Subject: Bench spectrophotometer for teaching and routine laboratories

We supply colleges and small water, food and dye laboratories. They need a benchtop UV-visible spectrophotometer that brings a batch of cuvettes into the beam by itself, so that nobody opens the lid between readings. We expect to sell 1,500 a year.

It must read from 200 to 1000 nm with a band no wider than 3 nm, and the wavelength should be right within 1 nm. It takes the usual cuvettes: 12.5 mm square, 45 mm high, 10 mm path, beam 8.5 mm above the pocket floor. One loading is a blank and at least five samples. Seating or lifting out a cuvette should need less than 3 N. The lid should lift with less than 10 N and stay open.

Students will spill water and ethanol. A full load tipped over in the sample space must not reach the electrics, and that space must come apart for rinsing without tools. Laboratory staff change the lamps themselves. They must never face a lit lamp.

Benches are crowded: 550 mm wide, 450 mm deep and 250 mm high with the lid shut is the limit, and 12 kg, so that one person can carry it. Rooms are at 5 to 40 °C. Supply is 100 to 240 V, 50/60 Hz, through an ordinary C13 cord, with 180 VA at most. It must pass IEC 61010-1. Our customers' printers use a 25-way parallel lead, their computers a 9-way serial lead, and our accessories three mini-DIN plugs.

Works cost should stay under 1,200 euros. The maker will be an ordinary instrument firm with machining, sheet metal, electronics and assembly in house, and outside suppliers for castings, mouldings, extrusions, rubber, springs, finishing and optics.

---

**One colour at a time**

The brief asks for three things that pull against each other: a steady optical bench, a wet sample space above mains electrics, and a low works cost. I start with the light.

A double-beam instrument corrects lamp drift continuously, but it needs a beam divider and a second detector channel. The batch already contains a blank, so I choose a single beam and let the changer bring the blank round as often as needed. That saves cost, and the drift between blank and sample is the price.

For the monochromator, a flat grating needs a collimating and a focusing mirror, each to be mounted and aligned. A bought concave holographic grating with 1200 lines/mm focuses by itself with arms of 120 mm. With 30° between the beams, the wavelength is 1610 nm times the sine of the grating angle. Dispersion at the exit is about 6.9 nm/mm, so slits of 0.25 mm give 0.25 × 6.9 = 1.7 nm.

Turning the grating directly with a 200-step motor would move it 1.8° a step, or 50 nm near the zero order. Even 128 microsteps leave 0.4 nm, and they rely on the motor's microstep accuracy. I use a sine bar instead. A nut on an M8 × 1 screw pushes a bar 60 mm from its pivot, so wavelength is proportional to travel: 1610 / 60 = 26.8 nm a turn and 0.13 nm a full step. The nut has 44 mm between its stops, from just below the zero order to 42 / 60 × 1610 = 1127 nm. A tension spring keeps the bar's tip on the nut. The screw runs in bronze bushes in a folded 2 mm steel frame, whose seats are reamed in line after bending. A wave washer holds the screw's shoulder against one bush with 9 N.

No single low-cost lamp covers the range, so there are two: deuterium for the ultraviolet, halogen above about 325 nm. A half-silvered combiner would throw away half of each. A concave mirror on a stepper turns 34° from one to the other. One of 128 microsteps moves the lamp's image 2 × 147 × 0.000245 = 0.07 mm, fine enough to peak it on the 0.25 mm slit. A wheel with four colour glasses removes the higher orders.

All this stands on one plate. If the moulded base carried the optics, 60 mm from pivot to screw thrust face would grow 0.05 mm in 10 K, or up to 1.3 nm. In aluminium it is 0.014 mm, or up to 0.4 nm, and homing on the zero order removes most of what is left. Steel would be steadier still, but the 6 mm plate would weigh 5.5 kg instead of 1.9 kg, nearly half the allowance. So the bed is 6061, laser cut, then drilled and tapped.

**Seven cells past the beam**

A sliding row of seven holders 16.8 mm wide needs 118 mm for itself and 101 mm to travel, about 218 mm of well. A carousel of seven sweeps a circle of 108 mm. The beam crosses it as a tangent at radius 45, so neighbouring holders limit the number. With eight cells, a neighbour's corner would come within 1.7 mm of the beam axis. With seven it stays 5.5 mm away, and the nearest screw lug 3.9 mm. The beam is stopped to about 3.2 mm either side. Seven it is: a blank and six samples.

A stepper drives the hub directly. A seventh of a turn is 28.6 full steps, so it microsteps and holds by motor torque. That avoids an indexing mechanism. A pin at radius 20 keys the carousel, and a knurled knob clamps it.

That makes 10,500 cell holders a year. Milling pockets from solid costs too much at that number. An extruded section gives the 12.8 mm pocket and its 2 mm walls at once, and then needs only sawing, end milling, drilling and tapping before it is anodised. One sheet of 0.4 mm spring steel has a finger for each pocket, pressing the cuvette on the outer wall with an estimated 2 N.

**Wet above, mains below**

The main board is 132 mm across. Beside the bench it would make the case 587 mm wide; behind it, 525 mm deep. Both break the limits, so the board goes under the bed and the mains supply behind the well, partly below the lid's hinge trough, and water must be kept from both. A folded metal case would have seams in the well. At 1,500 a year I can pay for moulds, and a moulded ABS V0 top case makes the well one closed tub. Its lowest opening apart from the drain, the collar round the changer's shaft, stands 6.5 mm above the floor, and the hub's flange overhangs it. Seven full cuvettes hold 31 ml, which stands less than 3 mm deep there, even with the drain blocked and the loose floor plate taking up room. The well and the hinge trough drain through standpipes in the base to the bench.

Base, console, lid, lamp cover, grille and the black monochromator cover are mouldings too, with draft and mostly 3 mm walls. Brackets, shield and metal plates are laser-cut sheet, which needs no tools of its own. Hub, pivot, bushes and knob are turned.

The lamps sit at the rear under a cover with one quarter-turn fastener. A rib of the cover presses a switch that is in series with both lamps' supply, together with a 75 °C cut-out. Neither depends on software. An aluminium shield surrounds the lamps.

I buy the 12 V supply, deuterium supply, motors, fan, display, lamps, optics and the C14 inlet with its fuses and switch. Expected power is 110 W. Carrying that off with a 10 K rise takes 110 / (1.2 × 1005 × 10) = 0.009 m³/s, or 33 m³/h, so I fit an 80 mm fan blowing past the 12 V supply and the lamp shield to three vents.

**Putting it together**

The bed is built and aligned on the open bench, then screwed into the base, which already holds the supplies and fan. The top case, with console and hinge knuckles fitted, is lowered on and screwed to the bed. The main board goes in next through a hatch underneath, on slack leads, and comes out the same way for service. Hub, well plate, carousel, lid, shield and lamp cover follow, then calibration and the safety tests.

**Against the brief**

- Range 200 to 1000 nm: met by the drive, which reaches 1127 nm. The light left at both ends of the range is to be tested.
- Band 3 nm: 1.7 nm from the slits, about 2 nm expected with blur; to be tested.
- Wavelength within 1 nm: to be tested. The step is 0.13 nm. The nut's guide slack can add 0.12 nm, so readings should approach from one side.
- Cuvettes and beam height: met, with 12.8 mm pockets for the 12.5 mm cells and the beam 8.5 mm above the pocket floor. Blank and five samples: met, with six.
- Cuvette force: estimated 1.5 N; to be tested. Lid: estimated 1.9 N at most, and past balance when open; to be tested.
- Spills: met for standing liquid by the sill heights; splashes at the beam ports are to be tested. Ethanol can craze ABS under stress, so the tub must also be soaked with its screws tight. The liquid ends up on the bench under the instrument. Ethanol can catch fire there, so a pull-out tray must collect it and be emptied at once; its fit under the 7 mm feet has to be worked out.
- Rinsing without tools: met for the carousel and the well plate, which lift out after eight turns of the knob. The hub stays in place and is wiped.
- Lamps: met while the switch works. There is only one, so a contact that welds shut has to be judged in the safety tests. A second switch with its own rib must go in series, and the board must keep the lamps off if either fails to open; the top case, which is lowered over the switches, needs a wider opening there. The shield stays hot and must cool before it is lifted. It needs a hot-surface sign that states the wait, and the lamps' cooling time has to be measured for it. Staff can change both lamps: the halogen lamp pulls out of its socket, and the deuterium lamp has two screws and three terminals. How fast the arc supply discharges those terminals must be known before anyone touches them.
- Size: met, 455 × 393 × 219 mm.
- 12 kg: to be weighed. The bed is 1.9 kg and the main bought modules 1.6 kg.
- Supply range, cord and ports: met by the 100 to 240 V supply, the C14 inlet and the 25-way and 9-way connectors. The three mini-DIN sockets have 4 poles; the buyer must say whether the accessories' plugs do too. 180 VA: 110 W expected, VA to be measured. Uncorrected supplies have a power factor near 0.6, which gives 110 / 0.6 = 183 VA, so the 12 V supply must be a power-factor corrected one.
- 5 to 40 °C and IEC 61010-1: to be tested.
- 1,200 euros: not costed. Parts, labour and each mould's share must be added up before the moulds are ordered. The single beam, self-focusing grating, direct changer drive and extruded holders serve it.

One limit remains for users: the finger scoop in the lid leaves room for cells about 49 mm high, so tall stoppers don't fit.

The model that follows has none of these four changes yet. All four must be in before it is released. A corrected supply is often larger, so its fit in the base has to be checked.

design.py (build123d, millimetres) builds the pieces and their assembly, and ends with product, the parts list, where each made piece names the folder of its shop programs. Its other words: bodies: what moves as one, the first standing still; joins: how the copies of a body hold; joints: a tree, each at 0 in the pose drawn; stops: copies that meet at the end of a range; couples: gears, screws, belts and cables; followers: pushed along until they touch; springs: their two ends; cables: drawn only; order: each copy with the way it comes from, and how far; show: about six seconds of the product at work; prop: only held or worked on; bends: pressed aside as the other moves; limbs: a latch, tab or flap that bends as part of its piece; yearly: how many are made in a year; spec: the ratings, loads, sizes and flows of such a product; turn: leaves its place by turning. Part 1 of 3:

FILE: design.py
"""Single-beam UV-Vis spectrophotometer with a seven-cell changer. Its rear faces -y."""
from functools import cache
from math import cos, radians, sin, tan

from build123d import *


ADD, CUT, KEEP = Mode.ADD, Mode.SUBTRACT, Mode.INTERSECT
PRESS = 0.02  # a hole for a pressed pin is reamed so much under its size


def polar(r, angle, centre=(0, 0)):
    return centre[0] + r * cos(radians(angle)), centre[1] + r * sin(radians(angle))


def square(pitch, centre=(0, 0), across=None):
    return [(centre[0] + i * pitch / 2, centre[1] + j * (across or pitch) / 2) for j in (-1, 1) for i in (-1, 1)]


# Case
WALL, LID_WALL, FLANGE, DRAFT, EDGE_R = 3, 3.5, 2.5, 1, 2.5
HALF, CORNER_Y, FRONT_Y, PLINTH_IN = 227.5, 348, 381, 7.5
FLOOR, BAND, SEAM, TOP = 7, 32, 74, 215
CROWN_Y, CROWN_R, SLOPE = 118, 165, 22
WAVE = [(HALF, 37.5), (135, 36), (-25, 59), (-185, 83)]  # step between the two tiers, in plan
SHELF = [(-5, 162), (22, 166.5), (50, 179.5), (100, 195.5)]  # top of the rear tier, from the side
RIDGE_Y, RIDGE_Z, RIDGE_R, RIDGE_END = 133, 199.5, 19.5, 204
HOOD_Y, SKIRT_DROP, SKIRT_Y, REBATE = 147.5, 20, 328, 4
SPLIT_X, COVER_X, COVER_Z = -9, -12.5, 93
HINGE_Z, LID_OPEN, TROUGH_X, TROUGH_Z, HINGES, LUG_OFFSET, EAR_R = 205, 122, 196, 180, (20, 170), 10, 7.5
KNUCKLE_HOLES = [(-16, 144), (16, 144)]
KNUCKLE_SCREWS = [(x + dx, y) for x in HINGES for dx, y in KNUCKLE_HOLES]
DRAINS, SPOUT_L, PIPE_Z = [(189, 124), (150, 196)], 14, 64  # of the hinge trough and the sample well
WELL = [(8, 168), (204, 168), (204, 400), (8, 400)]
NOTCH_Y, NOTCH_W, NOTCH_Z, NOTCH_R = 211.5, 48, 114, 10
BLANK_X, BLANK_LAP, BLANK_PLAY = 212, 1.4, 0.3
GROOVES = [-203 + 14.7 * k for k in range(13)]
VENTS = [(-210, -167.5, 208, 208), (-165, -122.5, 208, 207.5), (-120, -78, 207.5, 206)]  # from, to, top at each end
TABS, TAB_W = (-164, -67), 29
FASTENER, FASTENER_Z, WAVE_H = (GROOVES[10], 57), 170, 2
INLET_X, FRAME_W, FRAME_Y, FRAME_TOP, FRAME_FOOT, PLATE_Y, PLATE_T = 10, 64, -7, 119, 31, -3.2, 1.2
FAN_X, FAN_Y, FAN_Z, FAN_PITCH = 216.1, 68, 62, 71.5
FAN_HOLES = square(FAN_PITCH, (FAN_Y, FAN_Z))
PORT_Y, PORT_Z, PORT_WINDOW = 32.2, 29.9, (-201, -58, 20, 44)
PARALLEL_X, SERIAL_X, DIN_X = -174, -127, (-101, -84, -67)
JACKS = [x + side * pitch / 2 for x, pitch in ((PARALLEL_X, 47), (SERIAL_X, 25)) for side in (-1, 1)]
FEET = square(396, (0, 186), 272)
POSTS = [(6, 70), (-198, 191), (-195, 332), (150, 156), (186, 328), (-20, 345)]
BASE_GATE, CASE_PEG = (30, 190), (16, 205)
WELL_SCREWS, SILL_H, COLLAR_D, COLLAR_H = [(18, 245), (194, 180), (45, 352)], 10, 52, 9
BAY_SCREWS = [(-204, 28), (-204, 130), (-24, 130)]

# Console, in the plane of its slope
PANEL = Plane((0, *polar(CROWN_R, 90 - SLOPE, (CROWN_Y, TOP - CROWN_R))), (1, 0, 0), (0, *polar(1, 90 - SLOPE)))
SCREEN, SCREEN_W, SCREEN_H, DECK, MAT_T, BOARD_T = (-104, 58), 94, 72, 11, 3, 1.6
KEYS = [  # place, width, height
    *[(-187, 44 + 22 * k, 17, 12) for k in (2, 1, 0)],
    *[(SCREEN[0] + 22.5 * k, 117, 15, 8) for k in range(-2, 3)],
    *[(-54 - 18 * i, 137 + 16 * j, 13, 10) for j in range(4) for i in range(3)],
    *[(-130, v, 17, 12) for v in (144, 165)],
    *[(*polar(15, 90 * k, (-180, 149)), *((10, 14) if k % 2 else (14, 10))) for k in range(4)],
]
KEY_OUTLINE = [(-43, 107), (-43, 195), (-100, 195), (-206, 172), (-206, 18), (-168, 18), (-168, 107)]
KEY_SCREWS = [(-63, 128), (-115, 129), (-162, 130), (-63, 161), (-81, 178), (-148, 163), (-197, 166), (-198, 108), (-173, 77), (-201, 55)]
DISPLAY_SCREWS, KEY_PLUG = square(112, SCREEN, 80), (-187, 28)
CONSOLE_SCREWS = [(-190, 2), (-25, 2), (-25, 190), (-214, 150)]
KEY_PLACES, BOSS_HOLE = [key[:2] for key in KEYS], 5.4
DOME_D, DOME_T, DOME_RISE, DOME_PLAY, KEY_GAP, KEY_SPACER_T = 10, 0.06, 0.3, 0.4, 0.2, 1

# Toggle of the inlet's rocker; depths are from the rocker's axis
ROCKER_AXIS, THROW, STEM_W, STEM_L, STEM_FLOOR = (-19, 3), 24, 5, 11, -1
TOGGLE_D, TOGGLE_SPRING_L, TOGGLE_TIP, BLADE_TILT, BLADE_T, BLADE_L = 3, 7, 12, 12, 0.8, 4.2
STEM, TOGGLE_SEAT = Plane.XY.rotated((180 - THROW / 2, 0, 0)), STEM_FLOOR + TOGGLE_SPRING_L
CREST = (TOGGLE_TIP * cos(radians(THROW / 2 + BLADE_TILT)) + TOGGLE_D / 2) / cos(radians(BLADE_TILT))

# Optics: with 1200 lines/mm and 30 degrees between the beams, the wavelength is 1610 nm x sin(grating angle)
BED_T, BEAM_Y, BEAM_Z, SHEET = 6, 292, 98.5, 1.5
UNDER, BEAM_H = SEAM - BED_T, BEAM_Z - SEAM
GRATING, DEVIATION, ARM, FOLD_ARM, GRATING_ANGLE = (-180, BEAM_Y), 30, 120, 70, 20
FOLD = polar(FOLD_ARM, -DEVIATION, GRATING)
SOURCE, LAMP_ANGLE = (FOLD[0], 60), 34
DEUTERIUM, HALOGEN = (polar(55, 90 + side * LAMP_ANGLE, SOURCE) for side in (1, -1))
SLIT_W, SLIT_T, SLIT_SEAT, SLIT_ANGLE, MOUNT_W = 0.25, 0.1, (13, 0.5), (40, 20, 3), 30
OPTIC_D, OPTIC_T, OPTIC_PLAY, APERTURE, LENS_BLOCK_H, LENS_BLOCK_L, LENS_SEAT = 25, 5, 0.1, 23, 40, 31, 8
FILTER_X, FILTER_R, FILTER_WHEEL_D = -53, 17, 46
HOUSING, HOUSING_H, SHIELD, SHIELD_H = (-205, -4, 204, 318), 52, (-184, -68, 27, 137), 76
HOUSING_SCREWS = [(x, y) for x in (-160, -40) for y in (HOUSING[2] - 5, HOUSING[3] + 5)]
FILTER_PLACES = [polar(FILTER_R, 60 * k) for k in range(5)]  # one is clear; the sixth place is the shutter
FILTER_MARK, CUT_ONS = polar(21.5, 300), (320, 395, 550, 715)

# Wavelength drive: 26.8 nm a turn, 0.13 nm a step, from the zero order to 1120 nm
SINE_BAR, SPRING_ARM, BAR_Z, BAR_T = 60, 24, 52.9, 6
BAR_HOLES = [(0, 5), (-SPRING_ARM, 3), (-SINE_BAR, 4 - PRESS)]
SCREW_Y, SCREW_Z, LEAD, GUIDE_OFFSET, GUIDE_BORE = 240, 41, 1, 22, 4.6
FRAME_X, FRAME_L, FRAME_T, NUT_L, BUSH_L, JOURNAL_L, SPACER_L, FLAT = -189, 70, 2, 16, 9, 14, 30, 2.1
TIP = polar(SINE_BAR, GRATING_ANGLE - 90, GRATING)
NUT_X, SCREW_X = TIP[0] + 2, FRAME_X + FRAME_L + JOURNAL_L - 1
NUT_RANGE = [FRAME_X + BUSH_L - NUT_X, SCREW_X - JOURNAL_L - NUT_L - NUT_X]
HOOK, ANCHOR = Vector(*polar(SPRING_ARM, GRATING_ANGLE - 90, GRATING), 63.5), Vector(-118, 271, 63.5)

# Cell changer: pockets of the standard cuvette holder, with the beam 8.5 above their floor
CELLS, CELL_R, POCKET, WINDOW, HOLDER_W, CAROUSEL_H, DISC_T = 7, 45, 12.8, 8, 16.8, 33, 2
CHANGER, CELL_Z = (95, BEAM_Y - CELL_R), BEAM_Z - 8.5
CELL_ANGLES = [90 + 360 / CELLS * k for k in range(CELLS)]
RIM_SCREWS, HOLDER_LUG = [polar(42, a + 180 / CELLS) for a in CELL_ANGLES], polar(42, 180 / CELLS, (-CELL_R, 0))
SPIDER_SCREWS = [polar(21, 60 * k + 30) for k in range(6)]
SPIDER_T, SPINDLE_D, PILOT_D, SPINDLE_Z, UMBRELLA_D, KEY_PIN, KNOB_D, KNOB_H = 0.4, 14, 8, 78, 60, (0, 20), 28, 15
FINGER_R, FINGER_L, FINGER_BEND, FINGER_FLEX = 32, 21.3, 66, 5
PEGS = [(-9, 30), (9, 30)]
FLOOR_SEATS, TOP_SEATS = [((0, 0), SPINDLE_D), (KEY_PIN, 3.1)], [((0, 0), PILOT_D), *[(at, 3) for at in PEGS]]

# What stands on the bed: x, y and turn
SLITS = [(FOLD[0], FOLD[1] - (ARM - FOLD_ARM), 90), (GRATING[0] + ARM, BEAM_Y, 180)]
LENS_BLOCKS = [(28.6, BEAM_Y, 180), (170.4, BEAM_Y, 0)]
FILTER_BRACKET = (-40, BEAM_Y - FILTER_R, 0)
LATCH_BRACKET, PORT_BLANK, BAFFLE = (FASTENER[0] + 15, FASTENER[1], 0), (24, 174, -90), (-149, 100, 90)
SENSORS = [(SOURCE[0] + 33, SOURCE[1], 180), (FILTER_X + 1.5, 238, 90), (-176, 195, 90), (CHANGER[0] - 4, CHANGER[1] - 19, 0)]  # source, filter, nut (hangs below), changer
FOOT_L, FOOT_HOLES, DETECTOR_SCREWS, BED_EARTH, SHIELD_EARTH = 18, [(12, -7), (12, 7)], [(-10, -17), (10, -17)], (5, 50), (-52, 47)
TERMINAL, TERMINAL_HOLES, CAN, EARTH_SPRING_T = (-160, 129), [(-4.5, 0), (4.5, 0)], (0, 2), 0.3
BRACKET_SCREWS, SLIT_SCREWS, BLOCK_SCREWS, BAFFLE_SCREWS = ([polar(v, a + 90, polar(u, a, (x, y))) for x, y, a in places for u, v in FOOT_HOLES]
                                                            for places in ([FILTER_BRACKET, LATCH_BRACKET, PORT_BLANK], SLITS, LENS_BLOCKS, [BAFFLE]))
LAMP_SCREWS = [polar(22, a, DEUTERIUM) for a in (0, 180)] + [polar(13, a, HALOGEN) for a in (90, 270)] + [(TERMINAL[0] + dx, TERMINAL[1]) for dx, _ in TERMINAL_HOLES]
MOTOR_PITCH, CHANGER_PITCH, FRAME_MID, FRAME_SCREWS = 26, 31, SCREW_Y - 5, [(-172, 229), (-132, 254)]
MOTOR_SCREWS = square(MOTOR_PITCH, SOURCE) + square(CHANGER_PITCH, CHANGER)
LEAD_HOLES = [(-139, 129), (-55, 66)]  # for bare leads: deuterium lamp, interlock
PLUG_HOLES, PLUG_HOLE_D = [(-175, 166), (-150, 166), (-22, 245), (205, 258), (-86, 40)], 16  # the plugs pass: keys, display, filter wheel, detector, source's sensor

# On the latch bracket: the cover's switch and a thermal cut-out, in series with both lamps
CAM_D, CAM_DRAW, CAM_DETENT = 17, 1.3, 0.4
SWITCH_H, SWITCH_T, CUT_OUT_H = 78, 10.3, 52
SWITCH_HOLES, CUT_OUT_HOLES = square(22.2, (0, SWITCH_H), 10.3)[::3], [(0, CUT_OUT_H - 12), (0, CUT_OUT_H + 12)]
PLUNGER = (LATCH_BRACKET[0] + SHEET + SWITCH_T / 2, FASTENER[1] - 9, SEAM + SWITCH_H + 9)

# Main board and supplies
STANDOFF_H, MAIN_BOARD, PORT_PINS_Y = 16, (-206, -30, 32.5, 165), 41.6
BOARD_Z, HATCH, PLATE_EARTH = FLOOR - 1 + STANDOFF_H, (-207, -29, 35, 176), (-66, 155)
PLATE_SCREWS = [(x, y) for x in (HATCH[0] - 4, HATCH[1] + 4) for y in (38, 104, 170)]
DIN_LEGS = [(-6.75, 3.9), (0, 4.7), (6.75, 3.9)]  # of a mini-DIN socket's shell, ahead of its pins
BOARD_SCREWS = [(x, y) for x in (-202, -148, -94, -40) for y in (70, 158)]
HEADERS = {
    **{name: (-40, 83 + 15 * k) for k, name in enumerate(("supply", "interlock", "arc supply", "halogen", "fan"))},
    **{name + " motor": (-187 + 23 * k, 147) for k, name in enumerate(("source", "grating", "filter", "changer"))},
    **{name + " sensor": (-195, 86 + 12 * k) for k, name in enumerate(("source", "grating", "filter", "changer"))},
    "console": (-94, 147), "detector": (-74, 147), "display": (-88, 135), "deuterium": (-56, 147),
}
SUPPLY, LAMP_SUPPLY = (98, 90), (-17, 235)
SUPPLY_SCREWS = [(SUPPLY[0] + dx, SUPPLY[1]) for dx in (-39, 39)] + [(LAMP_SUPPLY[0], LAMP_SUPPLY[1] + dy) for dy in (-40, 40)]


# Features. Each works on the part that is being built.
def pull(sketch, amount, draft=0, mode=ADD, on=Plane.XY):
    """Extrudes a sketch from a plane; it narrows by the draft on its way."""
    solids = [Solid.extrude(face, (0, 0, amount)) for face in sketch.faces()]
    if draft:
        solids = [s.draft([f for f in s.faces() if abs(f.normal_at().Z) < 0.5], Plane.XY, draft if amount > 0 else -draft) for s in solids]
    add([on * s for s in solids], mode=mode)


def prism(points, z0, z1, draft=0, r=0, grow=0, mode=ADD, on=Plane.XY):
    with BuildSketch() as s:
        Polygon(*points, align=None)
        if grow:
            offset(amount=grow, kind=Kind.INTERSECTION)
        if r:
            fillet(s.vertices(), r)
    pull(s.sketch, z1 - z0, draft, mode, on.offset(z0))


def block(x0, x1, y0, y1, *args, **more):
    prism([(x0, y0), (x1, y0), (x1, y1), (x0, y1)], *args, **more)


def posts(places, d, z0, z1, draft=0, mode=ADD, on=Plane.XY):
    with BuildSketch() as s:
        with Locations(*places):
            Circle(d / 2)
    pull(s.sketch, z1 - z0, draft, mode, on.offset(z0))


def holes(places, d, z0, z1, draft=0, on=Plane.XY):
    posts(places, d, z0, z1, draft, CUT, on)


def turned(profile):
    """Revolves a list of (diameter, z) about z."""
    with BuildSketch(Plane.XZ) as s:
        Polygon((0, profile[0][1]), *[(d / 2, z) for d, z in profile], (0, profile[-1][1]), align=None)
    revolve(s.sketch, Axis.Z)


def folded(path, t, width, r=None, turns=(0,)):
    """A strip of sheet along a middle line in x and z, at each of the turns about z."""
    with BuildSketch() as s:
        with BuildLine():
            FilletPolyline(*path, radius=(r or t) + t / 2)
        trace(line_width=t)
    strip = Plane.XZ.offset(-width / 2) * Solid.extrude(s.face(), (0, 0, width))
    add([Rot(Z=a) * strip for a in turns])


ORIGIN = [(0, 0)]
SIDE, REAR = Plane.YZ, Plane.XZ  # sketches in (y, z) run along +x, those in (x, z) along -y


# The case's form. d is the depth under the outer skin: a moulding is its form at 0 less its form at its wall's thickness.
@cache
def main_plan(d):
    with BuildSketch() as s:
        with BuildLine():
            step = Line(*WAVE[:2])
            for point in WAVE[2:]:
                step = TangentArc(step @ 1, point, tangent=step % 1)
            step = Line(step @ 1, step @ 1 + (step % 1) * ((-HALF - WAVE[-1][0]) / (step % 1).X))
            Line(step @ 1, (-HALF, CORNER_Y))
            ThreePointArc((-HALF, CORNER_Y), (0, FRONT_Y), (HALF, CORNER_Y))
            Line((HALF, CORNER_Y), WAVE[0])
        make_face()
        if d:
            offset(amount=-d, kind=Kind.INTERSECTION)
    return s.sketch


@cache
def plinth_plan(d):
    with BuildSketch() as s:
        add(main_plan(PLINTH_IN + d))
        with Locations((0, d)):
            Rectangle(2 * (HALF - PLINTH_IN - d), 150, align=(Align.CENTER, Align.MIN))
    return s.sketch


@cache
def roof(d):
    """All that lies under the crown and the slope."""
    centre = (CROWN_Y, TOP - CROWN_R)
    with BuildPart() as p:
        with BuildSketch(SIDE):
            with BuildLine():
                crown = CenterArc(centre, CROWN_R - d, 90 - SLOPE, 75)
                slope = PolarLine(crown @ 0, 260, -SLOPE)
                Polyline(slope @ 1, ((slope @ 1).X, 0), ((crown @ 1).X, 0), crown @ 1)
            make_face()
        extrude(amount=300, both=True)
    return p.part


@cache
def upper_tier(d, drop):
    with BuildPart() as p:
        pull(main_plan(d), 150, DRAFT, on=Plane.XY.offset(SEAM))
        add(roof(drop), mode=KEEP)
        if not d:
            fillet([e for e in p.edges() if e.bounding_box().min.Z > SEAM + 1], EDGE_R)
    return p.part


@cache
def shelf_line():
    with BuildLine() as line:
        hollow = ThreePointArc(*SHELF[:3])
        TangentArc(SHELF[2], SHELF[3], tangent=hollow % 1)
    return line.wire()


@cache
def lower_tier(d):
    with BuildSketch() as side:
        with BuildLine():
            add(shelf_line())
            Polyline(SHELF[3], (SHELF[3][0], 0), (SHELF[0][0], 0), SHELF[0])
        make_face()
        if d:
            offset(amount=-d, kind=Kind.INTERSECTION)
    with BuildPart() as p:
        pull(plinth_plan(d), 150, DRAFT, on=Plane.XY.offset(SEAM))
        pull(side.sketch, 600, mode=KEEP, on=SIDE.offset(-300))
        if not d:
            fillet([e for e in p.edges() if e.bounding_box().min.Z > SEAM + 1 and e.center().Y < 90], EDGE_R)
    return p.part


@cache
def ridge(d):
    end, crest = RIDGE_END - 1.8 * d, RIDGE_Z + RIDGE_R
    with BuildPart() as p:
        posts([(RIDGE_Y, RIDGE_Z)], 2 * (RIDGE_R - d), -HALF, HALF, on=SIDE)
        prism([(-end - 15, crest - 10), (-end - 15, RIDGE_Z + 3), (end + 15, RIDGE_Z + 3), (end + 15, crest - 10), (end - 3, crest + 2), (3 - end, crest + 2)], 0, -200, mode=KEEP, on=REAR)
    return p.part


@cache
def form(d):
    with BuildPart() as p:
        add([upper_tier(d, d), lower_tier(d), ridge(d)])
    return p.part


@cache
def hood(grow, y0, z0):
    """The room of lid and console, with their side and front skirts."""
    with BuildPart() as cheek:
        add(roof(SKIRT_DROP + grow))
        prism([(0, 60), (SKIRT_Y - grow + 1, 60), (SKIRT_Y - grow - 11, 210), (0, 210)], -300, 300, mode=KEEP, on=SIDE)
    with BuildPart() as p:
        prism([(y0 + 2, z0), (450, z0), (450, 330), (y0 - 2, 330)], -290, 290, on=SIDE)
        add(cheek.part, mode=CUT)
    return p.part


@cache
def rim_ring(outer, inner):
    """A band round the sample well: the lid's rib dips into a groove there and shuts out the light."""
    with BuildSketch() as s:
        for d, mode in ((outer, ADD), (inner, CUT)):
            with BuildSketch(mode=mode):
                add(main_plan(d))
                with Locations((SPLIT_X + 1 + d, HOOD_Y - 1 + d)):
                    Rectangle(300, 300, align=Align.MIN, mode=KEEP)
    return s.sketch


@cache
def well(d):
    with BuildSketch() as mouth:
        Polygon(*WELL, align=None)
        if d:
            offset(amount=d, kind=Kind.INTERSECTION)
        add(main_plan(17 - d), mode=KEEP)
    with BuildPart() as p:
        pull(mouth.sketch, SEAM + FLANGE - d - TOP, DRAFT, on=Plane.XY.offset(TOP))
        block(-20, 63, 150, 178, UNDER, 147 - d, DRAFT, grow=-d, mode=CUT)  # over the spare port
        block(-20, 33, 267, 400, UNDER, 144 - d, DRAFT, r=5 - d, grow=-d, mode=CUT)  # over the condenser lens
        prism([(176, 244), (240, 244), (240, 400), (166, 400), (166, 275)], UNDER, 135 - d, DRAFT, grow=-d, mode=CUT)  # over the detector
    return p.part


def notch_outline(top):
    flare = (top - NOTCH_Z) * tan(radians(DRAFT))
    return [(NOTCH_Y + side * (NOTCH_W / 2 + more), z) for side, more, z in ((-1, 0, NOTCH_Z), (1, 0, NOTCH_Z), (1, flare, top), (-1, flare, top))]


@cache
def case_form(d):
    with BuildPart() as p:
        add(form(d))
        add(hood(d, HOOD_Y - d, SEAM + FLANGE - d), mode=CUT)
        add(upper_tier(REBATE + d, REBATE + d * 4 / 3))
        block(-300, SPLIT_X + 4, -50, 300, -DECK - d, 40, 2 * DRAFT, grow=d, mode=CUT, on=PANEL)  # deck under the console
        block(-300, SPLIT_X, -50, HOOD_Y + 3, 230, SEAM + FLANGE - d, DRAFT, grow=d, mode=CUT)  # lamp bay
        block(-50, TROUGH_X, RIDGE_Y - 17.8, HOOD_Y + 3, 230, TROUGH_Z + 8 - d, DRAFT, grow=d, mode=CUT)  # the lid's tail swings here
        block(SPLIT_X + 2.5, TROUGH_X, RIDGE_Y - 17.8, HOOD_Y + 3, 230, TROUGH_Z - d, DRAFT, grow=d, mode=CUT)  # a dam keeps spills from the lamp bay
        block(INLET_X - FRAME_W / 2, INLET_X + FRAME_W / 2, FRAME_Y, 38, SEAM, FRAME_TOP - d, DRAFT, grow=-d)
        add(well(d), mode=CUT)
        prism(notch_outline(240), 190, 240, r=NOTCH_R + d, grow=d, mode=CUT, on=SIDE)
    return p.part


@cache
def base_form(d):
    with BuildPart() as band:
        pull(main_plan(d), BAND + d - SEAM, DRAFT, on=Plane.XY.offset(SEAM))
        holes([(118, BAND - 644)], 2 * (650 + d), -300, -400, on=REAR)  # finger room under the lid's side
    with BuildPart() as p:
        pull(plinth_plan(d), FLOOR + d - SEAM, DRAFT, on=Plane.XY.offset(SEAM))
        prism([(-7, 60), (-7, -10), (42, -10)], -HALF, HALF, grow=d, mode=CUT, on=SIDE)
        fillet(p.edges().sort_by_distance((0, 0, 50))[0], 12 - d)
        add(band.part)
        block(INLET_X - FRAME_W / 2, INLET_X + FRAME_W / 2, FRAME_Y, 38, SEAM, FRAME_FOOT + d, DRAFT, grow=-d)
        block(48.5, 188, 5, 45, 60, FLOOR + d, DRAFT, grow=-d)
        block(46, 196, -20, 19, 0, SEAM - FLANGE + d, DRAFT, grow=d, mode=CUT)  # rating plate's recess
        for x in (71, 167):
            block(x - 8, x + 8, 5, 30, SEAM, SEAM - 7.5 + d, DRAFT, grow=-d)
        block(-203, -54, -20, 28.2, 0, 48 + d, DRAFT, grow=d, mode=CUT)  # ports' recess
        holes([(-214.5, 6.5), (-29, 6.5)], 4.5 + 1.6 * d, 0, 46 + d, DRAFT)
        holes(POSTS, 14 + 2 * d, 0, UNDER - WALL + d, DRAFT)
    return p.part


GRILLE = [(23.5, SEAM - 1), (111, SEAM - 1), (110, 102), (26, 102)]
GRILLE_TONGUES, TONGUE_X = [(107.8, 114.5, 80, 92), (42.5, 50, 99.2, 106)], HALF - WALL - 0.9
WELL_PORTS = [(26, 33.8, BEAM_Y - 10, BEAM_Y + 10), (165.2, 173, BEAM_Y - 10, BEAM_Y + 10), (12, 36, 172, 178.8)]


def grille_seat(grow=0, mode=CUT, draft=0):
    with BuildSketch() as s:
        Polygon(*GRILLE, align=None)
        fillet(s.vertices().group_by(Axis.Y)[-1], 5)
        if grow:
            offset(amount=grow)
    pull(s.sketch, 30, draft, mode, SIDE.offset(210))


def grille_slots(mode=CUT, start=214):
    with BuildSketch() as s:
        with Locations((FAN_Y + 5, FAN_Z)):
            with GridLocations(6, 0, 11, 1):
                Rectangle(3.2, 90)
        with Locations((FAN_Y + 2, FAN_Z)):
            Circle(38, mode=KEEP)
        with Locations((FAN_Y, FAN_Z - 1.5)):
            Rectangle(90, 5, mode=CUT)
    pull(s.sketch, 60, -0.6, mode, SIDE.offset(start))


def case_ports(mode=CUT):
    """Openings of the top case that the core forms: beam ports, the spare port, and notches under the tabs' pockets."""
    for port in (*WELL_PORTS, (FOLD[0] - 12, FOLD[0] + 12, 140, 156)):
        block(*port, SEAM - 1, BEAM_Z + 10, DRAFT, mode=mode)
    for x in TABS:
        block(x - TAB_W / 2, x + TAB_W / 2, -6, -1.2, SEAM - 1, SEAM + 3.5, DRAFT, mode=mode)


def knuckle_pilots(mode=CUT):
    posts(KNUCKLE_SCREWS, 2.3, TROUGH_Z, TROUGH_Z - 7.5, mode=mode)


def inlet_frame(end, window, pad):
    """Half of the inlet's frame: window, middle pad, and two ribs that make a slot for the plate."""
    way = 1 if end > SEAM else -1
    block(INLET_X - 7.5, INLET_X + 7.5, FRAME_Y - 0.5, FRAME_Y + 2.5, window, pad, DRAFT)
    inlet_window(window)
    for side in (-1, 1):
        x = INLET_X + side * (FRAME_W / 2 - 4.5)
        block(x - 3, x + 3, PLATE_Y + PLATE_T + 0.1, PLATE_Y + 3.6, end - 2 * way, end - 19 * way, 0.6)


def inlet_window(end, mode=CUT):
    block(INLET_X - 25, INLET_X + 25, FRAME_Y - 3, FRAME_Y + 5.5, SEAM, end, DRAFT, mode=mode)


def tab_slots(mode=CUT):
    for x in TABS:
        block(x - TAB_W / 2, x + TAB_W / 2, 0.4, 4.5, SEAM + FLANGE, COVER_Z + 1, -DRAFT, grow=0.2, mode=mode)


def on_panel(places, depth):
    return [PANEL.location * Pos(u, v, -depth) for u, v in places]


def make_top_case():
    with BuildPart() as kerb:
        add(form(0))
        add(form(WALL), mode=CUT)
        block(-300, INLET_X - FRAME_W / 2 + 2, -50, HOOD_Y + 2.5, SEAM, COVER_Z, mode=KEEP)
    with BuildPart() as groove:
        pull(rim_ring(6.5, 10.5), 250)
        add(roof(REBATE + 2), mode=CUT)
    with BuildPart() as slot:  # for the side blank
        prism(notch_outline(240), 205, 220, r=NOTCH_R + BLANK_LAP, grow=BLANK_LAP, on=SIDE)
        block(BLANK_X, BLANK_X + SHEET, 150, 270, NOTCH_Z - WALL, 225, -0.6, grow=0.2, mode=KEEP)
    with BuildPart() as rebate:  # either side of the side notch
        block(219.6, 240, NOTCH_Y - 35, NOTCH_Y + 35, 230, 140, DRAFT)
        add(roof(SKIRT_DROP), mode=CUT)
    with BuildPart() as sills:  # the well is a tub: each opening in it has a sill, and only the drain has none
        for port in WELL_PORTS:
            block(*port, SEAM, SEAM + SILL_H, DRAFT, grow=FLANGE)
        add(well(WALL / 2), mode=KEEP)
        posts(WELL_SCREWS, 10, SEAM + 1, SEAM + SILL_H, DRAFT)
        posts([CHANGER], COLLAR_D + 2 * FLANGE, SEAM + 1, SEAM + COLLAR_H, DRAFT)
    with BuildPart() as p:
        add(case_form(0))
        add(case_form(WALL), mode=CUT)
        add([groove.part, slot.part, rebate.part], mode=CUT)
        add(sills.part)
        add(kerb.part)
        for x in TABS:
            prism([(x - 20, 1), (x - 15, -2.6), (x + 15, -2.6), (x + 20, 1)], SEAM, COVER_Z, DRAFT)
        tab_slots()
        inlet_frame(FRAME_TOP, 109, FRAME_TOP + 0.5)
        grille_seat()
        case_ports()
        holes([CHANGER], COLLAR_D, SEAM + COLLAR_H, SEAM, DRAFT)
        for at, z in zip(DRAINS, (TROUGH_Z - WALL, SEAM)):
            posts([at], 8.6, z, z - SPOUT_L, 0.6)
            holes([at], 5.2, z - SPOUT_L, z + WALL, 0.6)
        posts(KNUCKLE_SCREWS, 6.6, TROUGH_Z - WALL, TROUGH_Z - 9.5, DRAFT)
        knuckle_pilots()
        block(*SHIELD, SEAM, SEAM + FLANGE, grow=0.5, mode=CUT)  # locates the lamp shield
        block(SHIELD[1], -21, FASTENER[1] - 18, FASTENER[1] + 18, SEAM, SEAM + FLANGE, mode=CUT)
        block(-204, -42, 186, 330, 120, 200, DRAFT, r=6, mode=CUT)  # under display and keys
        holes([(at.position.X, at.position.Y) for at in on_panel(CONSOLE_SCREWS, DECK + WALL / 2)], 4.6, 115, 200)
        holes(WELL_SCREWS + BAY_SCREWS, 5.2, SEAM, SEAM + SILL_H)  # the peg locates the case; these leave room for its shrinkage
        posts([CASE_PEG], 4.8, SEAM, SEAM - 9, DRAFT)
    return p.part


def knuckle_throat(mode=CUT):
    """Room for the lid's tail, and the pin's bore."""
    prism([(110, 187.5), (139, 187.5), (139, 194), (134.5, HINGE_Z - 4.5), (110, HINGE_Z - 4.5)], -60, 60, r=2, mode=mode, on=SIDE)
    posts([(RIDGE_Y, HINGE_Z)], 2.92, -60, 60, mode=mode, on=SIDE)


def make_knuckle():
    """Two lugs carry a hinge pin; the flats of the lid's ears stop on the wall between them."""
    front = HOOD_Y + 1.9
    with BuildPart() as p:
        for x in (-LUG_OFFSET, LUG_OFFSET):
            block(x - 1.7, x + 1.7, RIDGE_Y - 5, front, TROUGH_Z, TOP, 0.6)
            block(x - 1.7, x + 1.7, RIDGE_Y - 14, front, TROUGH_Z, 187.5, 0.6)
        prism([(110, 170), (160, 170), (160, 205), (RIDGE_Y - 3, HINGE_Z + 5.5), (110, 187)], -30, 30, r=4, mode=KEEP, on=SIDE)
        block(-LUG_OFFSET, LUG_OFFSET, RIDGE_Y + EAR_R - 0.15, RIDGE_Y + EAR_R + 3, TROUGH_Z, HINGE_Z - 7, 0.6)
        block(-20.5, 20.5, RIDGE_Y + 5, front, TROUGH_Z, TROUGH_Z + WALL, 0.6, r=1.5)
        knuckle_throat()
        holes(KNUCKLE_HOLES, 3.2, TROUGH_Z, TROUGH_Z + WALL)
    return p.part


def port_window(mode=CUT):
    block(*PORT_WINDOW, -PORT_Y, 60, -DRAFT, mode=mode, on=REAR)


def fan_countersinks(mode=CUT):
    posts(FAN_HOLES[:2], 5.2, FAN_X - 1, FAN_X + 1.2, mode=mode, on=SIDE)
    posts(FAN_HOLES[:2], 5.2, FAN_X + 1.2, FAN_X + 3.4, -45, mode, SIDE)


def drain_bores(mode=CUT):
    """Two standpipes lead spills past the electrics to the bench"""
    posts(DRAINS, 14.4, FLOOR, PIPE_Z, DRAFT, mode)


def make_base():
    with BuildSketch() as legs:
        with Locations((-222, 47), (222, 47)):
            Rectangle(20, 32)
        with Locations((-206, 338), (206, 338)):
            Rectangle(60, 80)
        add(plinth_plan(1.3), mode=KEEP)
        add(plinth_plan(1.3 + WALL), mode=CUT)
    with BuildSketch() as seams:
        with Locations((-14, 370), (-114, 370)):
            Rectangle(2.4, 30)
        add(plinth_plan(2.5), mode=CUT)
    with BuildPart() as p:
        add(base_form(0))
        add(base_form(WALL), mode=CUT)
        pull(legs.sketch, 0.5 - FLOOR, DRAFT, on=Plane.XY.offset(FLOOR))
        pull(seams.sketch, 24, 0.6, CUT, Plane.XY.offset(FLOOR - 1))
        posts([BASE_GATE], 5, FLOOR, 0.5, DRAFT)
        inlet_frame(FRAME_FOOT, 42, FRAME_FOOT - 3)
        for x, y in square(2 * (HALF - 5.2), (0, 228), 124):  # tongues that locate the top case
            block(x - 2.3, x + 2.3, y - 1.3, y + 1.3, BAND + 2, SEAM + 5, 0.6)
            block(*sorted((x, x * 1.016)), y - 1.3, y + 1.3, BAND + 2, SEAM, 0.6)
        posts(POSTS, 8.4, UNDER - WALL, UNDER - 11, DRAFT)
        holes(POSTS, 3.3, UNDER - 11, UNDER)
        block(*HATCH, FLOOR, FLOOR + WALL, r=2, mode=CUT)
        posts(PLATE_SCREWS, 6.6, FLOOR + WALL, FLOOR + 10, DRAFT)
        holes(PLATE_SCREWS, 2.4, FLOOR + 10, FLOOR, 0.6)
        posts(DRAINS, 19.4, FLOOR + WALL, PIPE_Z, DRAFT)
        drain_bores()
        block(-210.2, -206.2, 6, 17, 20, 52, mode=CUT)
        holes(SUPPLY_SCREWS, 3.4, FLOOR, FLOOR + WALL)
        port_window()
        grille_slots()
        fan_countersinks()
    return p.part


def make_grille():
    """It is trapped between the fan and the top case's wall."""
    with BuildPart() as p:
        add(form(0))
        add(form(WALL), mode=CUT)
        for tongue in GRILLE_TONGUES:
            block(*tongue, HALF - 2, TONGUE_X - 2, 0.6, on=SIDE)
        grille_seat(-0.2, KEEP, 0.6)
        for y0, y1, z in ((39, 108, SEAM + 0.3), (52, 102, 99.2)):  # rails behind the bars
            block(y0, y1, z, z + 2.2, HALF - 2, FAN_X + 0.3, 0.6, on=SIDE)
        grille_slots(start=TONGUE_X)
        for tongue in GRILLE_TONGUES:
            block(*tongue, TONGUE_X, TONGUE_X - 2, 0.6, grow=-0.5, on=SIDE)
        posts(FAN_HOLES[3:], 6, HALF - 2, FAN_X, 0.6, on=SIDE)
        posts(FAN_HOLES[2:], 4.1, FAN_X + 2, FAN_X - 3, 0.6, on=SIDE)  # pegs in the fan's upper holes
        for at, root in zip(FAN_HOLES[2:], (FAN_X + 1, HALF - WALL)):
            holes([at], 2, FAN_X - 3, root, DRAFT, SIDE)
    return p.part


@cache
def cover_room():
    with BuildPart() as p:
        block(-300, COVER_X, -80, HOOD_Y - 1.3, COVER_Z, 330, -DRAFT)
        block(INLET_X - FRAME_W / 2 - 2, 0, -90, 20, SEAM, FRAME_TOP + 1, DRAFT, mode=CUT)
    return p.part


@cache
def cover_form(d):
    with BuildPart() as p:
        add(lower_tier(d))
        if not d:
            path = SIDE * (Pos(Y=0.7) * shelf_line())
            with BuildSketch(Plane(path @ 0, (1, 0, 0), path % 0)):
                with Locations(*[(x, 0) for x in GROOVES]):
                    Circle(1.9)
            sweep(path=path, mode=CUT)
        add([upper_tier(d, d), ridge(d)])
        holes([FASTENER], 20 + 2 * d, 190, FASTENER_Z - d, DRAFT)
    return p.part


def vents(mode=CUT):
    for x0, x1, z0, z1 in VENTS:
        prism([(x0, z0 - 13), (x1, z1 - 13), (x1, z1), (x0, z0)], -90.5 + max(x0 + 140, 0) / 5, 90, -0.6, mode=mode, on=REAR)


def make_lamp_cover():
    with BuildPart() as p:
        add(cover_form(0))
        add(cover_room(), mode=KEEP)
        add(cover_form(WALL), mode=CUT)
        vents()
        for left, right in zip(VENTS, VENTS[1:]):
            block(left[1], right[0], 84 - (left[1] + 170) / 16, 96, 210, 193, 0.6, grow=-0.3)
        for x in TABS:
            block(x - TAB_W / 2, x + TAB_W / 2, 0.6, WALL + 0.2, COVER_Z, SEAM + 5, DRAFT)
        holes([FASTENER], 5.4, FASTENER_Z - WALL, FASTENER_Z)  # the cross pin cannot pass, so the stud is captive
        block(-4.5, 4.5, -1.1, 1.1, 15.5, 0, 0.6, on=Plane(PLUNGER))  # presses the interlock switch
        for stop in ((-3.6, -1.2, 6, 10.5), (-10.5, -6, 1.2, 3.6)):  # stop the wing both ways
            block(*stop, 0, WAVE_H + 5, 0.6, on=Plane((*FASTENER, FASTENER_Z)))
    return p.part


@cache
def lid_room():
    with BuildPart() as p:
        add(hood(-0.4, HOOD_Y + 2.2, SEAM + FLANGE))
        block(-50, TROUGH_X - 3.5, RIDGE_Y - 13.5, HOOD_Y + 10, HINGE_Z, 330, -0.6)
        fillet(p.edges().sort_by_distance((TROUGH_X, HOOD_Y, 270))[0], 4)  # where the tail ends
        block(SPLIT_X + 3, 300, 0, 460, SEAM, 330, -DRAFT, mode=KEEP)
    return p.part


@cache
def lid_form(d):
    with BuildPart() as scoop:  # for the fingers
        posts(ORIGIN, 2 * (46 + d), -40, 130, on=Plane((Pos(92, 225, 185) * Rot(X=-SLOPE - 7) * Pos(Z=46) * Rot(X=-90))))
        posts([(92, 220)], 2 * (92 + d), 230, 100, 3, KEEP)
    with BuildPart() as p:
        add(form(d))
        add(scoop.part, mode=CUT)
    return p.part


EARS = [x + side * (LUG_OFFSET - 3.2) for x in HINGES for side in (-1, 1)]


def ear_bores(mode=CUT):
    for span in ((-50, EARS[1] + 3), (EARS[2] - 3, 270)):
        posts([(RIDGE_Y, HINGE_Z)], 3.2, *span, mode=mode, on=SIDE)


def make_lid():
    with BuildSketch() as ear:
        with Locations((RIDGE_Y, HINGE_Z)):
            Circle(EAR_R)
            Rectangle(40, 20, align=(Align.CENTER, Align.MIN))
            Rectangle(EAR_R, 20, -LID_OPEN, (Align.MIN, Align.MAX))  # this flat stands upright when the lid is open
        with Locations((RIDGE_Y, RIDGE_Z)):
            Circle(RIDGE_R - LID_WALL / 2, mode=KEEP)
    with BuildPart() as ears:
        for x in EARS:
            block(x - 1.7, x + 1.7, RIDGE_Y - 13.2, RIDGE_Y + EAR_R, RIDGE_Z + RIDGE_R, HINGE_Z - 10, 0.6)
        pull(ear.sketch, TROUGH_X, mode=KEEP, on=SIDE)
    with BuildPart() as rib:
        pull(rim_ring(7.7, 9.2), 250)
        add(roof(WALL / 2), mode=KEEP)
        add(roof(REBATE + 1.5), mode=CUT)
    with BuildPart() as p:
        add(lid_form(0))
        add(lid_room(), mode=KEEP)
        add(lid_form(LID_WALL), mode=CUT)
        add([rib.part, ears.part])
        ear_bores()
    return p.part


@cache
def console_room():
    with BuildPart() as p:
        add(hood(-0.4, HOOD_Y + 1.6, SEAM + FLANGE + 0.3))
        block(-300, SPLIT_X - 0.5, -100, 400, 0, -200, DRAFT, mode=KEEP, on=PANEL.offset(60))
    return p.part


def key_shapes(grow, z0, z1, mode=ADD):
    with BuildSketch() as s:
        for u, v, w, h in KEYS:
            with Locations((u, v)):
                Ellipse(w / 2 + grow, h / 2 + grow)
    pull(s.sketch, z1 - z0, mode=mode, on=Plane.XY.offset(z0))


def screen_block(w, h, z0, z1, **more):
    block(SCREEN[0] - w / 2, SCREEN[0] + w / 2, SCREEN[1] - h / 2, SCREEN[1] + h / 2, z0, z1, **more)


@cache
def overlay_outline(grow):
    with BuildSketch() as s:
        with BuildLine():
            Polyline((-209, 175), (-209, 9), (-32, 9), (-32, 203))
            ThreePointArc((-32, 203), (-120, 194.5), (-209, 175))
        make_face()
        fillet(s.vertices(), 3)
        if grow:
            offset(amount=grow)
    return s.sketch


OVERLAY_T = 0.25


def make_console():
    with BuildPart() as skin:
        add(upper_tier(0, 0))
        add(console_room(), mode=KEEP)
        add(upper_tier(WALL, WALL), mode=CUT)
    with BuildPart() as p:
        add(PANEL.location.inverse() * skin.part)
        pull(overlay_outline(0.4), -OVERLAY_T, mode=CUT)
        screen_block(SCREEN_W, SCREEN_H, 0, -WALL, r=1.5, mode=CUT)
        key_shapes(0.5, 0, -WALL, CUT)
        posts(KEY_SCREWS + DISPLAY_SCREWS, 5, -WALL, -WALL - MAT_T, DRAFT)
        holes(KEY_SCREWS + DISPLAY_SCREWS, 1.75, 0, -WALL - MAT_T)  # hidden by the overlay
        posts(CONSOLE_SCREWS, 6.8, -WALL / 2, -DECK, DRAFT)
        holes(CONSOLE_SCREWS, 2.3, -FLANGE, -DECK)
    return p.part


def make_overlay():
    with BuildPart() as p:
        pull(overlay_outline(0), OVERLAY_T)
        screen_block(SCREEN_W, SCREEN_H, 0, OVERLAY_T, r=1.5, mode=CUT)
        key_shapes(0.6, 0, OVERLAY_T, CUT)
    return p.part


def make_key_mat():
    """Each key stands on a thin web and presses a dome with its plunger."""
    with BuildPart() as p:
        prism(KEY_OUTLINE, KEY_SPACER_T, MAT_T, r=2)
        for u, v, w, h in KEYS:
            block(u - w / 2, u + w / 2, v - h / 2, v + h / 2, 0, MAT_T - 0.5, r=2.5, grow=1.2, mode=CUT)
        key_shapes(0, MAT_T, MAT_T + WALL + 1.5)
        posts(KEY_PLACES, 3, MAT_T - 0.5, DOME_RISE + DOME_T + KEY_GAP)
        holes(KEY_SCREWS, BOSS_HOLE, 0, MAT_T)
    return p.part


def make_key_dome():
    """Its rim stands on a ring pad of the key board, and its crown snaps down onto the pad in the middle"""
    with BuildPart() as p:
        with BuildSketch(Plane.XZ):
            with BuildLine():
                under, over = (TangentArc((0, DOME_RISE + z), (DOME_D / 2, z), tangent=(1, 0)) for z in (0, DOME_T))
                for end in (0, 1):
                    Line(under @ end, over @ end)
            make_face()
        revolve(axis=Axis.Z)
    return p.part


def make_key_spacer():
    """Stuck to the key board with acrylic adhesive; each pocket keeps a dome on its pads, under the key's plunger"""
    with BuildPart() as p:
        prism(KEY_OUTLINE, 0, KEY_SPACER_T, r=2)
        holes(KEY_PLACES, DOME_D + DOME_PLAY, 0, KEY_SPACER_T)
        holes(KEY_SCREWS, BOSS_HOLE, 0, KEY_SPACER_T)
    return p.part


def make_side_blank():
    """Slides down a groove in the side notch and shuts out room light; it is taken out to lead tubes in"""
    with BuildPart() as p:
        prism(notch_outline(240), 0, SHEET, r=NOTCH_R + BLANK_LAP, grow=BLANK_LAP - BLANK_PLAY)
        add(SIDE.location.inverse() * roof(REBATE - BLANK_PLAY), mode=KEEP)
    return p.part


def make_well_plate():
    """The well's black floor; it lifts out for rinsing."""
    with BuildPart() as p:
        prism([(25, 183), (65, 183), (65, 172), (187, 172), (187, 187), (200, 187), (200, 242), (174, 242), (161, 277),
               (161, 342), (110, 351), (52, 357), (52, 345), (38, 345), (38, 265), (25, 265)], 0, SHEET, r=2)
        holes([CHANGER], UMBRELLA_D + 2, 0, SHEET)
        holes(DRAINS[1:], 16, 0, SHEET)
    return p.part


# Sheet metal and boards of the base
EARTH_STUDS, WASHER_T = [(-20, 34), (20, 34)], 0.5  # one for the incoming earth alone, one for the bonds


def make_inlet_plate():
    with BuildPart() as p:
        block(-28, 28, FRAME_FOOT + WALL - SEAM, FRAME_TOP - WALL - 0.3 - SEAM, 0, PLATE_T, r=1)
        block(-14, 14, -28.5, 28.5, 0, PLATE_T, r=1, mode=CUT)
        holes([(-20, 0), (20, 0)], 3.4, 0, PLATE_T)
        holes(EARTH_STUDS, 4, 0, PLATE_T)
    return p.part


def make_port_plate():
    with BuildPart() as p:
        block(*PORT_WINDOW, 0, 1, r=1.5, grow=3)
        for x, w in ((PARALLEL_X, 40), (SERIAL_X, 18.5)):
            block(x - w / 2, x + w / 2, PORT_Z - 5, PORT_Z + 5, 0, 1, r=2, mode=CUT)
        holes([(x, PORT_Z) for x in JACKS], 3.2, 0, 1)
        holes([(x, PORT_Z) for x in DIN_X], 11, 0, 1)
    return p.part


def make_bottom_plate():
    """Shuts the hatch and carries the main board, which comes out with it on slack leads."""
    with BuildPart() as p:
        block(*HATCH, 0, 1, r=2, grow=8)
        for places, d in ((PLATE_SCREWS, 3.4), (BOARD_SCREWS, 4.2), ([PLATE_EARTH], 4)):
            holes(places, d, 0, 1)
    return p.part


def make_main_board():
    with BuildPart() as p:
        block(*MAIN_BOARD, 0, BOARD_T, r=2)
        holes(BOARD_SCREWS + [(x, PORT_PINS_Y) for x in JACKS], 3.2, 0, BOARD_T)
        holes([(x + dx, PORT_PINS_Y - dy) for x in DIN_X for dx, dy in DIN_LEGS], 2.3, 0, BOARD_T)
    return p.part

def make_key_board():
    with BuildPart() as p:
        prism(KEY_OUTLINE, 0, BOARD_T, r=2)
        holes(KEY_SCREWS, 2.5, 0, BOARD_T)
    return p.part


def make_detector_board():
    with BuildPart() as p:
        block(-17, 17, -22, 30, 0, BOARD_T, r=2)
        holes(DETECTOR_SCREWS, 3.2, 0, BOARD_T)
    return p.part


# The optical bench
BED_M3 = [*BRACKET_SCREWS, *SLIT_SCREWS, *LAMP_SCREWS, *HOUSING_SCREWS, *FRAME_SCREWS, *[at[:2] for at in SENSORS]]
BED_M4 = [*WELL_SCREWS, *BAY_SCREWS, BED_EARTH, SHIELD_EARTH]


def bed_blank():
    with BuildPart() as p:
        prism([(-215, 18), (-20, 18), (-20, 42), (16, 42), (16, 146), (218, 146), (218, 335), (120, 364), (-60, 364), (-215, 340)], 0, BED_T, r=4)
        holes([SOURCE, CHANGER], 22.4, 0, BED_T)
        holes([HALOGEN, *LEAD_HOLES], 10, 0, BED_T)
        holes(PLUG_HOLES + DRAINS[1:], PLUG_HOLE_D, 0, BED_T)
        block(1, 9, -40, -20, 0, BED_T, r=3, mode=CUT, on=Plane(CHANGER))  # for the changer's sensor lead
        for slot in ((-175, -165, 35, 86), (-157, -147, 35, 86), (-98, -72, 72, 82)):  # air for the lamps
            block(*slot, 0, BED_T, r=4, mode=CUT)
    return p.part


def make_bed():
    with BuildPart() as p:
        add(bed_blank())
        for places, d in ((BED_M3, 3), (BED_M4, 4), (MOTOR_SCREWS + BLOCK_SCREWS, 3.4), ([*POSTS, CASE_PEG], 5), ([GRATING], 8), ([FOLD], 5 - PRESS), ([(ANCHOR.X, ANCHOR.Y)], 3)):
            holes(places, d, 0, BED_T)
    return p.part


BEAM = [(0, BEAM_H)]


def bracket(t=SHEET, width=30, height=40):
    """An angle with its upright's outer face at x = 0 and its foot toward +x."""
    folded([(FOOT_L, t / 2), (t / 2, t / 2), (t / 2, height)], t, width)
    holes(FOOT_HOLES, 3.4, 0, t)


def make_slit_mount():
    """A length of angle, drawn on its face, with a recess for the slit."""
    high, foot, t = SLIT_ANGLE
    with BuildPart() as p:
        prism([(0, 0), (high, 0), (high, t), (t, t), (t, foot), (0, foot)], -MOUNT_W / 2, MOUNT_W / 2, on=SIDE)
        holes(BEAM, 7, 0, t)
        holes(BEAM, SLIT_SEAT[0], 0, SLIT_SEAT[1])
        holes([(v, u) for u, v in FOOT_HOLES], 3.4, 0, -t, on=REAR)
    return p.part


def make_lens_block():
    """Seats a lens and encloses the beam up to the well's wall. The detector board shuts the far end of the second one."""
    with BuildPart() as p:
        block(-MOUNT_W / 2, MOUNT_W / 2, 0, LENS_BLOCK_H, 0, LENS_BLOCK_L)
        holes(BEAM, APERTURE, 0, LENS_BLOCK_L)
        holes(BEAM, OPTIC_D, 0, LENS_SEAT)
        for d, depth in ((3, 7.5), (2.5, 9)):
            holes([(v, u) for u, v in FOOT_HOLES], d, 0, -depth, on=REAR)
            holes([(u, v + BEAM_H) for u, v in DETECTOR_SCREWS], d, LENS_BLOCK_L, LENS_BLOCK_L - depth)
    return p.part


def make_port_blank():
    with BuildPart() as p:
        bracket(width=28)
    return p.part


def make_filter_bracket():
    with BuildPart() as p:
        bracket(width=24, height=37)
        holes(BEAM, 15.3, 0, SHEET, on=SIDE)
        holes(square(16, BEAM[0]), 2.4, 0, SHEET, on=SIDE)  # NEMA 8
    return p.part


CAM_SEAT = (FASTENER[0] - LATCH_BRACKET[0], 0, FASTENER_Z - WALL - SEAM)


def make_latch_bracket(seat=CAM_D):
    reach, _, top = CAM_SEAT
    with BuildPart() as p:
        folded([(FOOT_L, SHEET / 2), (SHEET / 2, SHEET / 2), (SHEET / 2, top - SHEET / 2), (reach - 11.5, top - SHEET / 2)], SHEET, 32)
        holes(FOOT_HOLES, 3.4, 0, SHEET)
        holes([(reach, 0)], seat, top - SHEET, top)
        holes(SWITCH_HOLES + CUT_OUT_HOLES, 3.4, 0, SHEET, on=SIDE)
        holes([(0, CUT_OUT_H)], 16.4, 0, SHEET, on=SIDE)
    return p.part


def make_earth_spring():
    """Presses on a bare strip of the lamp shield with 2 N, and so earths it."""
    t, wall = EARTH_SPRING_T, SHIELD[1] - SHIELD_EARTH[0]
    with BuildPart() as p:
        folded([(6, t / 2), (wall + 8, t / 2), (wall - 0.3, 18), (wall + 4, 25)], t, 12, 4 * t)
        holes(ORIGIN, 4.5, 0, t)
    return p.part


def make_lamp_shield():
    x, y, t = (SHIELD[1] - SHIELD[0]) / 2, (SHIELD[3] - SHIELD[2]) / 2, 1
    with BuildPart() as p:  # drawn on its roof
        for half, other, turn in ((x, y, 0), (y, x, 90)):
            folded([(t / 2 - half, SHIELD_H), (t / 2 - half, t / 2), (half - t / 2, t / 2), (half - t / 2, SHIELD_H)], t, 2 * other - 4 * t, turns=[turn])
        holes([(SOURCE[0] - SHIELD[0] - x, SHIELD_H - BEAM_H)], 18, y - t, y, on=REAR)
        holes([(u - SHIELD[0] - x, SHIELD[2] + y - v) for u, v in BAFFLE_SCREWS], 3.4, 0, t)
        for k in range(3):  # warm air leaves sideways, so that no direct light reaches the vents
            block(-10, 45, 8 + 7 * k, 11 + 7 * k, -x, x, r=1, mode=CUT, on=SIDE)
    return p.part


def make_vent_baffle():
    """Stands on the lamp shield behind the vents, and reaches nearly to the cover, so that the shield cannot jump from its seat."""
    with BuildPart() as p:
        bracket(1, 136, 59.5)
    return p.part


def housing_ports(mode=CUT):
    for *port, high in (
        (FOLD[0] - 9, FOLD[0] + 9, SHIELD[3], HOUSING[2], 32), (FOLD[0] - 3.5, FOLD[0] + 3.5, HOUSING[2] - 2, HOUSING[2] + 5, BEAM_H + 5),
        (SLITS[1][0] - 1, SLITS[1][0] + 5, BEAM_Y - 4, BEAM_Y + 4, BEAM_H + 5),
        (HOUSING[1] - 5, HOUSING[1] + 2, BEAM_Y - 3.6, BEAM_Y + 3.6, BEAM_H + 8),  # stops the beam down to clear the cell holders
        (HOUSING[1], HOUSING[1] + 12, BEAM_Y - 16.5, BEAM_Y + 16.5, LENS_BLOCK_H + 0.5),
    ):
        block(*port, 0, high, DRAFT, mode=mode)


def make_housing():
    with BuildPart() as p:
        block(*HOUSING, 0, HOUSING_H, DRAFT, r=6)
        for x, y in HOUSING_SCREWS:
            block(x - 6, x + 6, y - 6.5, y + 6.5, 0, 2, DRAFT, r=1)
        block(FOLD[0] - 11, FOLD[0] + 11, SHIELD[3] + 3.5, HOUSING[2] + 2, 0, 34, DRAFT)  # a tunnel for the white beam
        block(HOUSING[1] - 2, HOUSING[1] + 9, BEAM_Y - 18.5, BEAM_Y + 18.5, 0, LENS_BLOCK_H + 2.5, DRAFT)  # laps over the lens block
        block(*HOUSING, 0, HOUSING_H - 2, DRAFT, r=4, grow=-2, mode=CUT)
        block(SLITS[1][0] + 0.5, SLITS[1][0] + 2.9, HOUSING[2] + 1, HOUSING[3] - 1, HOUSING_H - 1, 0, 0.6)  # between grating and filter wheel
        housing_ports()
        holes(HOUSING_SCREWS, 3.4, 0, 2)
    return p.part


BUSH = [(10, 0), (10, BUSH_L), (8.03, BUSH_L), (8.03, 15.6), (7.6, 16)]  # pressing closes its bore by 0.015, which the journals allow for
THRUST_BUSH = [(12, 0), (12, 1.5), (10.04, 1.5), (10.04, 4.2), (9.6, 4.5)]
PIVOT = [(4.4, 0), (4.95, 0.3), (4.95, 31.7), (4.4, 32)]
PIVOT_FLATS = [(0, 0, BAR_T - 0.5), (-90 - DEVIATION / 2, 23, 32)]  # turn, from, to: for the sine bar and the grating's holder
HOLDER_FOOT, HOLDER_FACE, HOLDER_BACK, HOLDER_L, OPTIC_H = 8, -12, -16.5, 22, BEAM_H - 1
HOLDER = [(-8, 0), (8, 0), (8, HOLDER_FOOT), (HOLDER_FACE, HOLDER_FOOT), (HOLDER_FACE, 36), (HOLDER_BACK, 36), (HOLDER_BACK, 2.5), (-8, 2.5)]
ADJUSTERS = [polar(8, 90 + 120 * k, (0, OPTIC_H)) for k in range(3)]
CUP, CUP_FLOOR = [(27.2, 0), (28, 0.4), (28, 8)], 6
LEAD_SCREW = [(4.4, 0), (4.94, 0.3), (4.94, JOURNAL_L), (6.5, JOURNAL_L), (6.5, 17), (8, 17), (8, 72.7), (6.4, 73.5), (4.94, 73.5), (4.94, 77.7), (4.4, 78)]
FILTER_WHEEL = [(FILTER_WHEEL_D, 0), (FILTER_WHEEL_D, 3), (12, 3), (12, 9.5), (11, 10)]
SHOULDER = CELL_Z + CAROUSEL_H - SPIDER_T - SPINDLE_Z
SPINDLE = [(14, 0), (14, 5.5), (UMBRELLA_D, 5.5), (UMBRELLA_D, 9.5), (SPINDLE_D - 0.05, 9.5), (SPINDLE_D - 0.05, 21), (13, 23), (13, SHOULDER - 0.5), (12, SHOULDER),
           (PILOT_D - 0.05, SHOULDER), (PILOT_D - 0.05, SHOULDER + 1.4), (7, SHOULDER + 2), (4.6, SHOULDER + 2), (4.6, SHOULDER + 4), (6, SHOULDER + 4), (6, 54.3), (4.6, 55)]
SPINDLE_SCREW_Z = 12
KNOB = [(16, 0), (16, 2), (KNOB_D - 1.6, 2), (KNOB_D, 2.8), (KNOB_D, KNOB_H - 0.8), (KNOB_D - 1.6, KNOB_H)]


def set_screw_hole(z):
    holes([(0, z)], 3, 0, 15, on=SIDE)


def make_bush():
    return make_round(*BUSH, bore=5)


def make_thrust_bush():
    """A light wave washer under the coupling, whose hub is set with a feeler, pulls the lead screw's shoulder against its end."""
    return make_round(*THRUST_BUSH, bore=5)
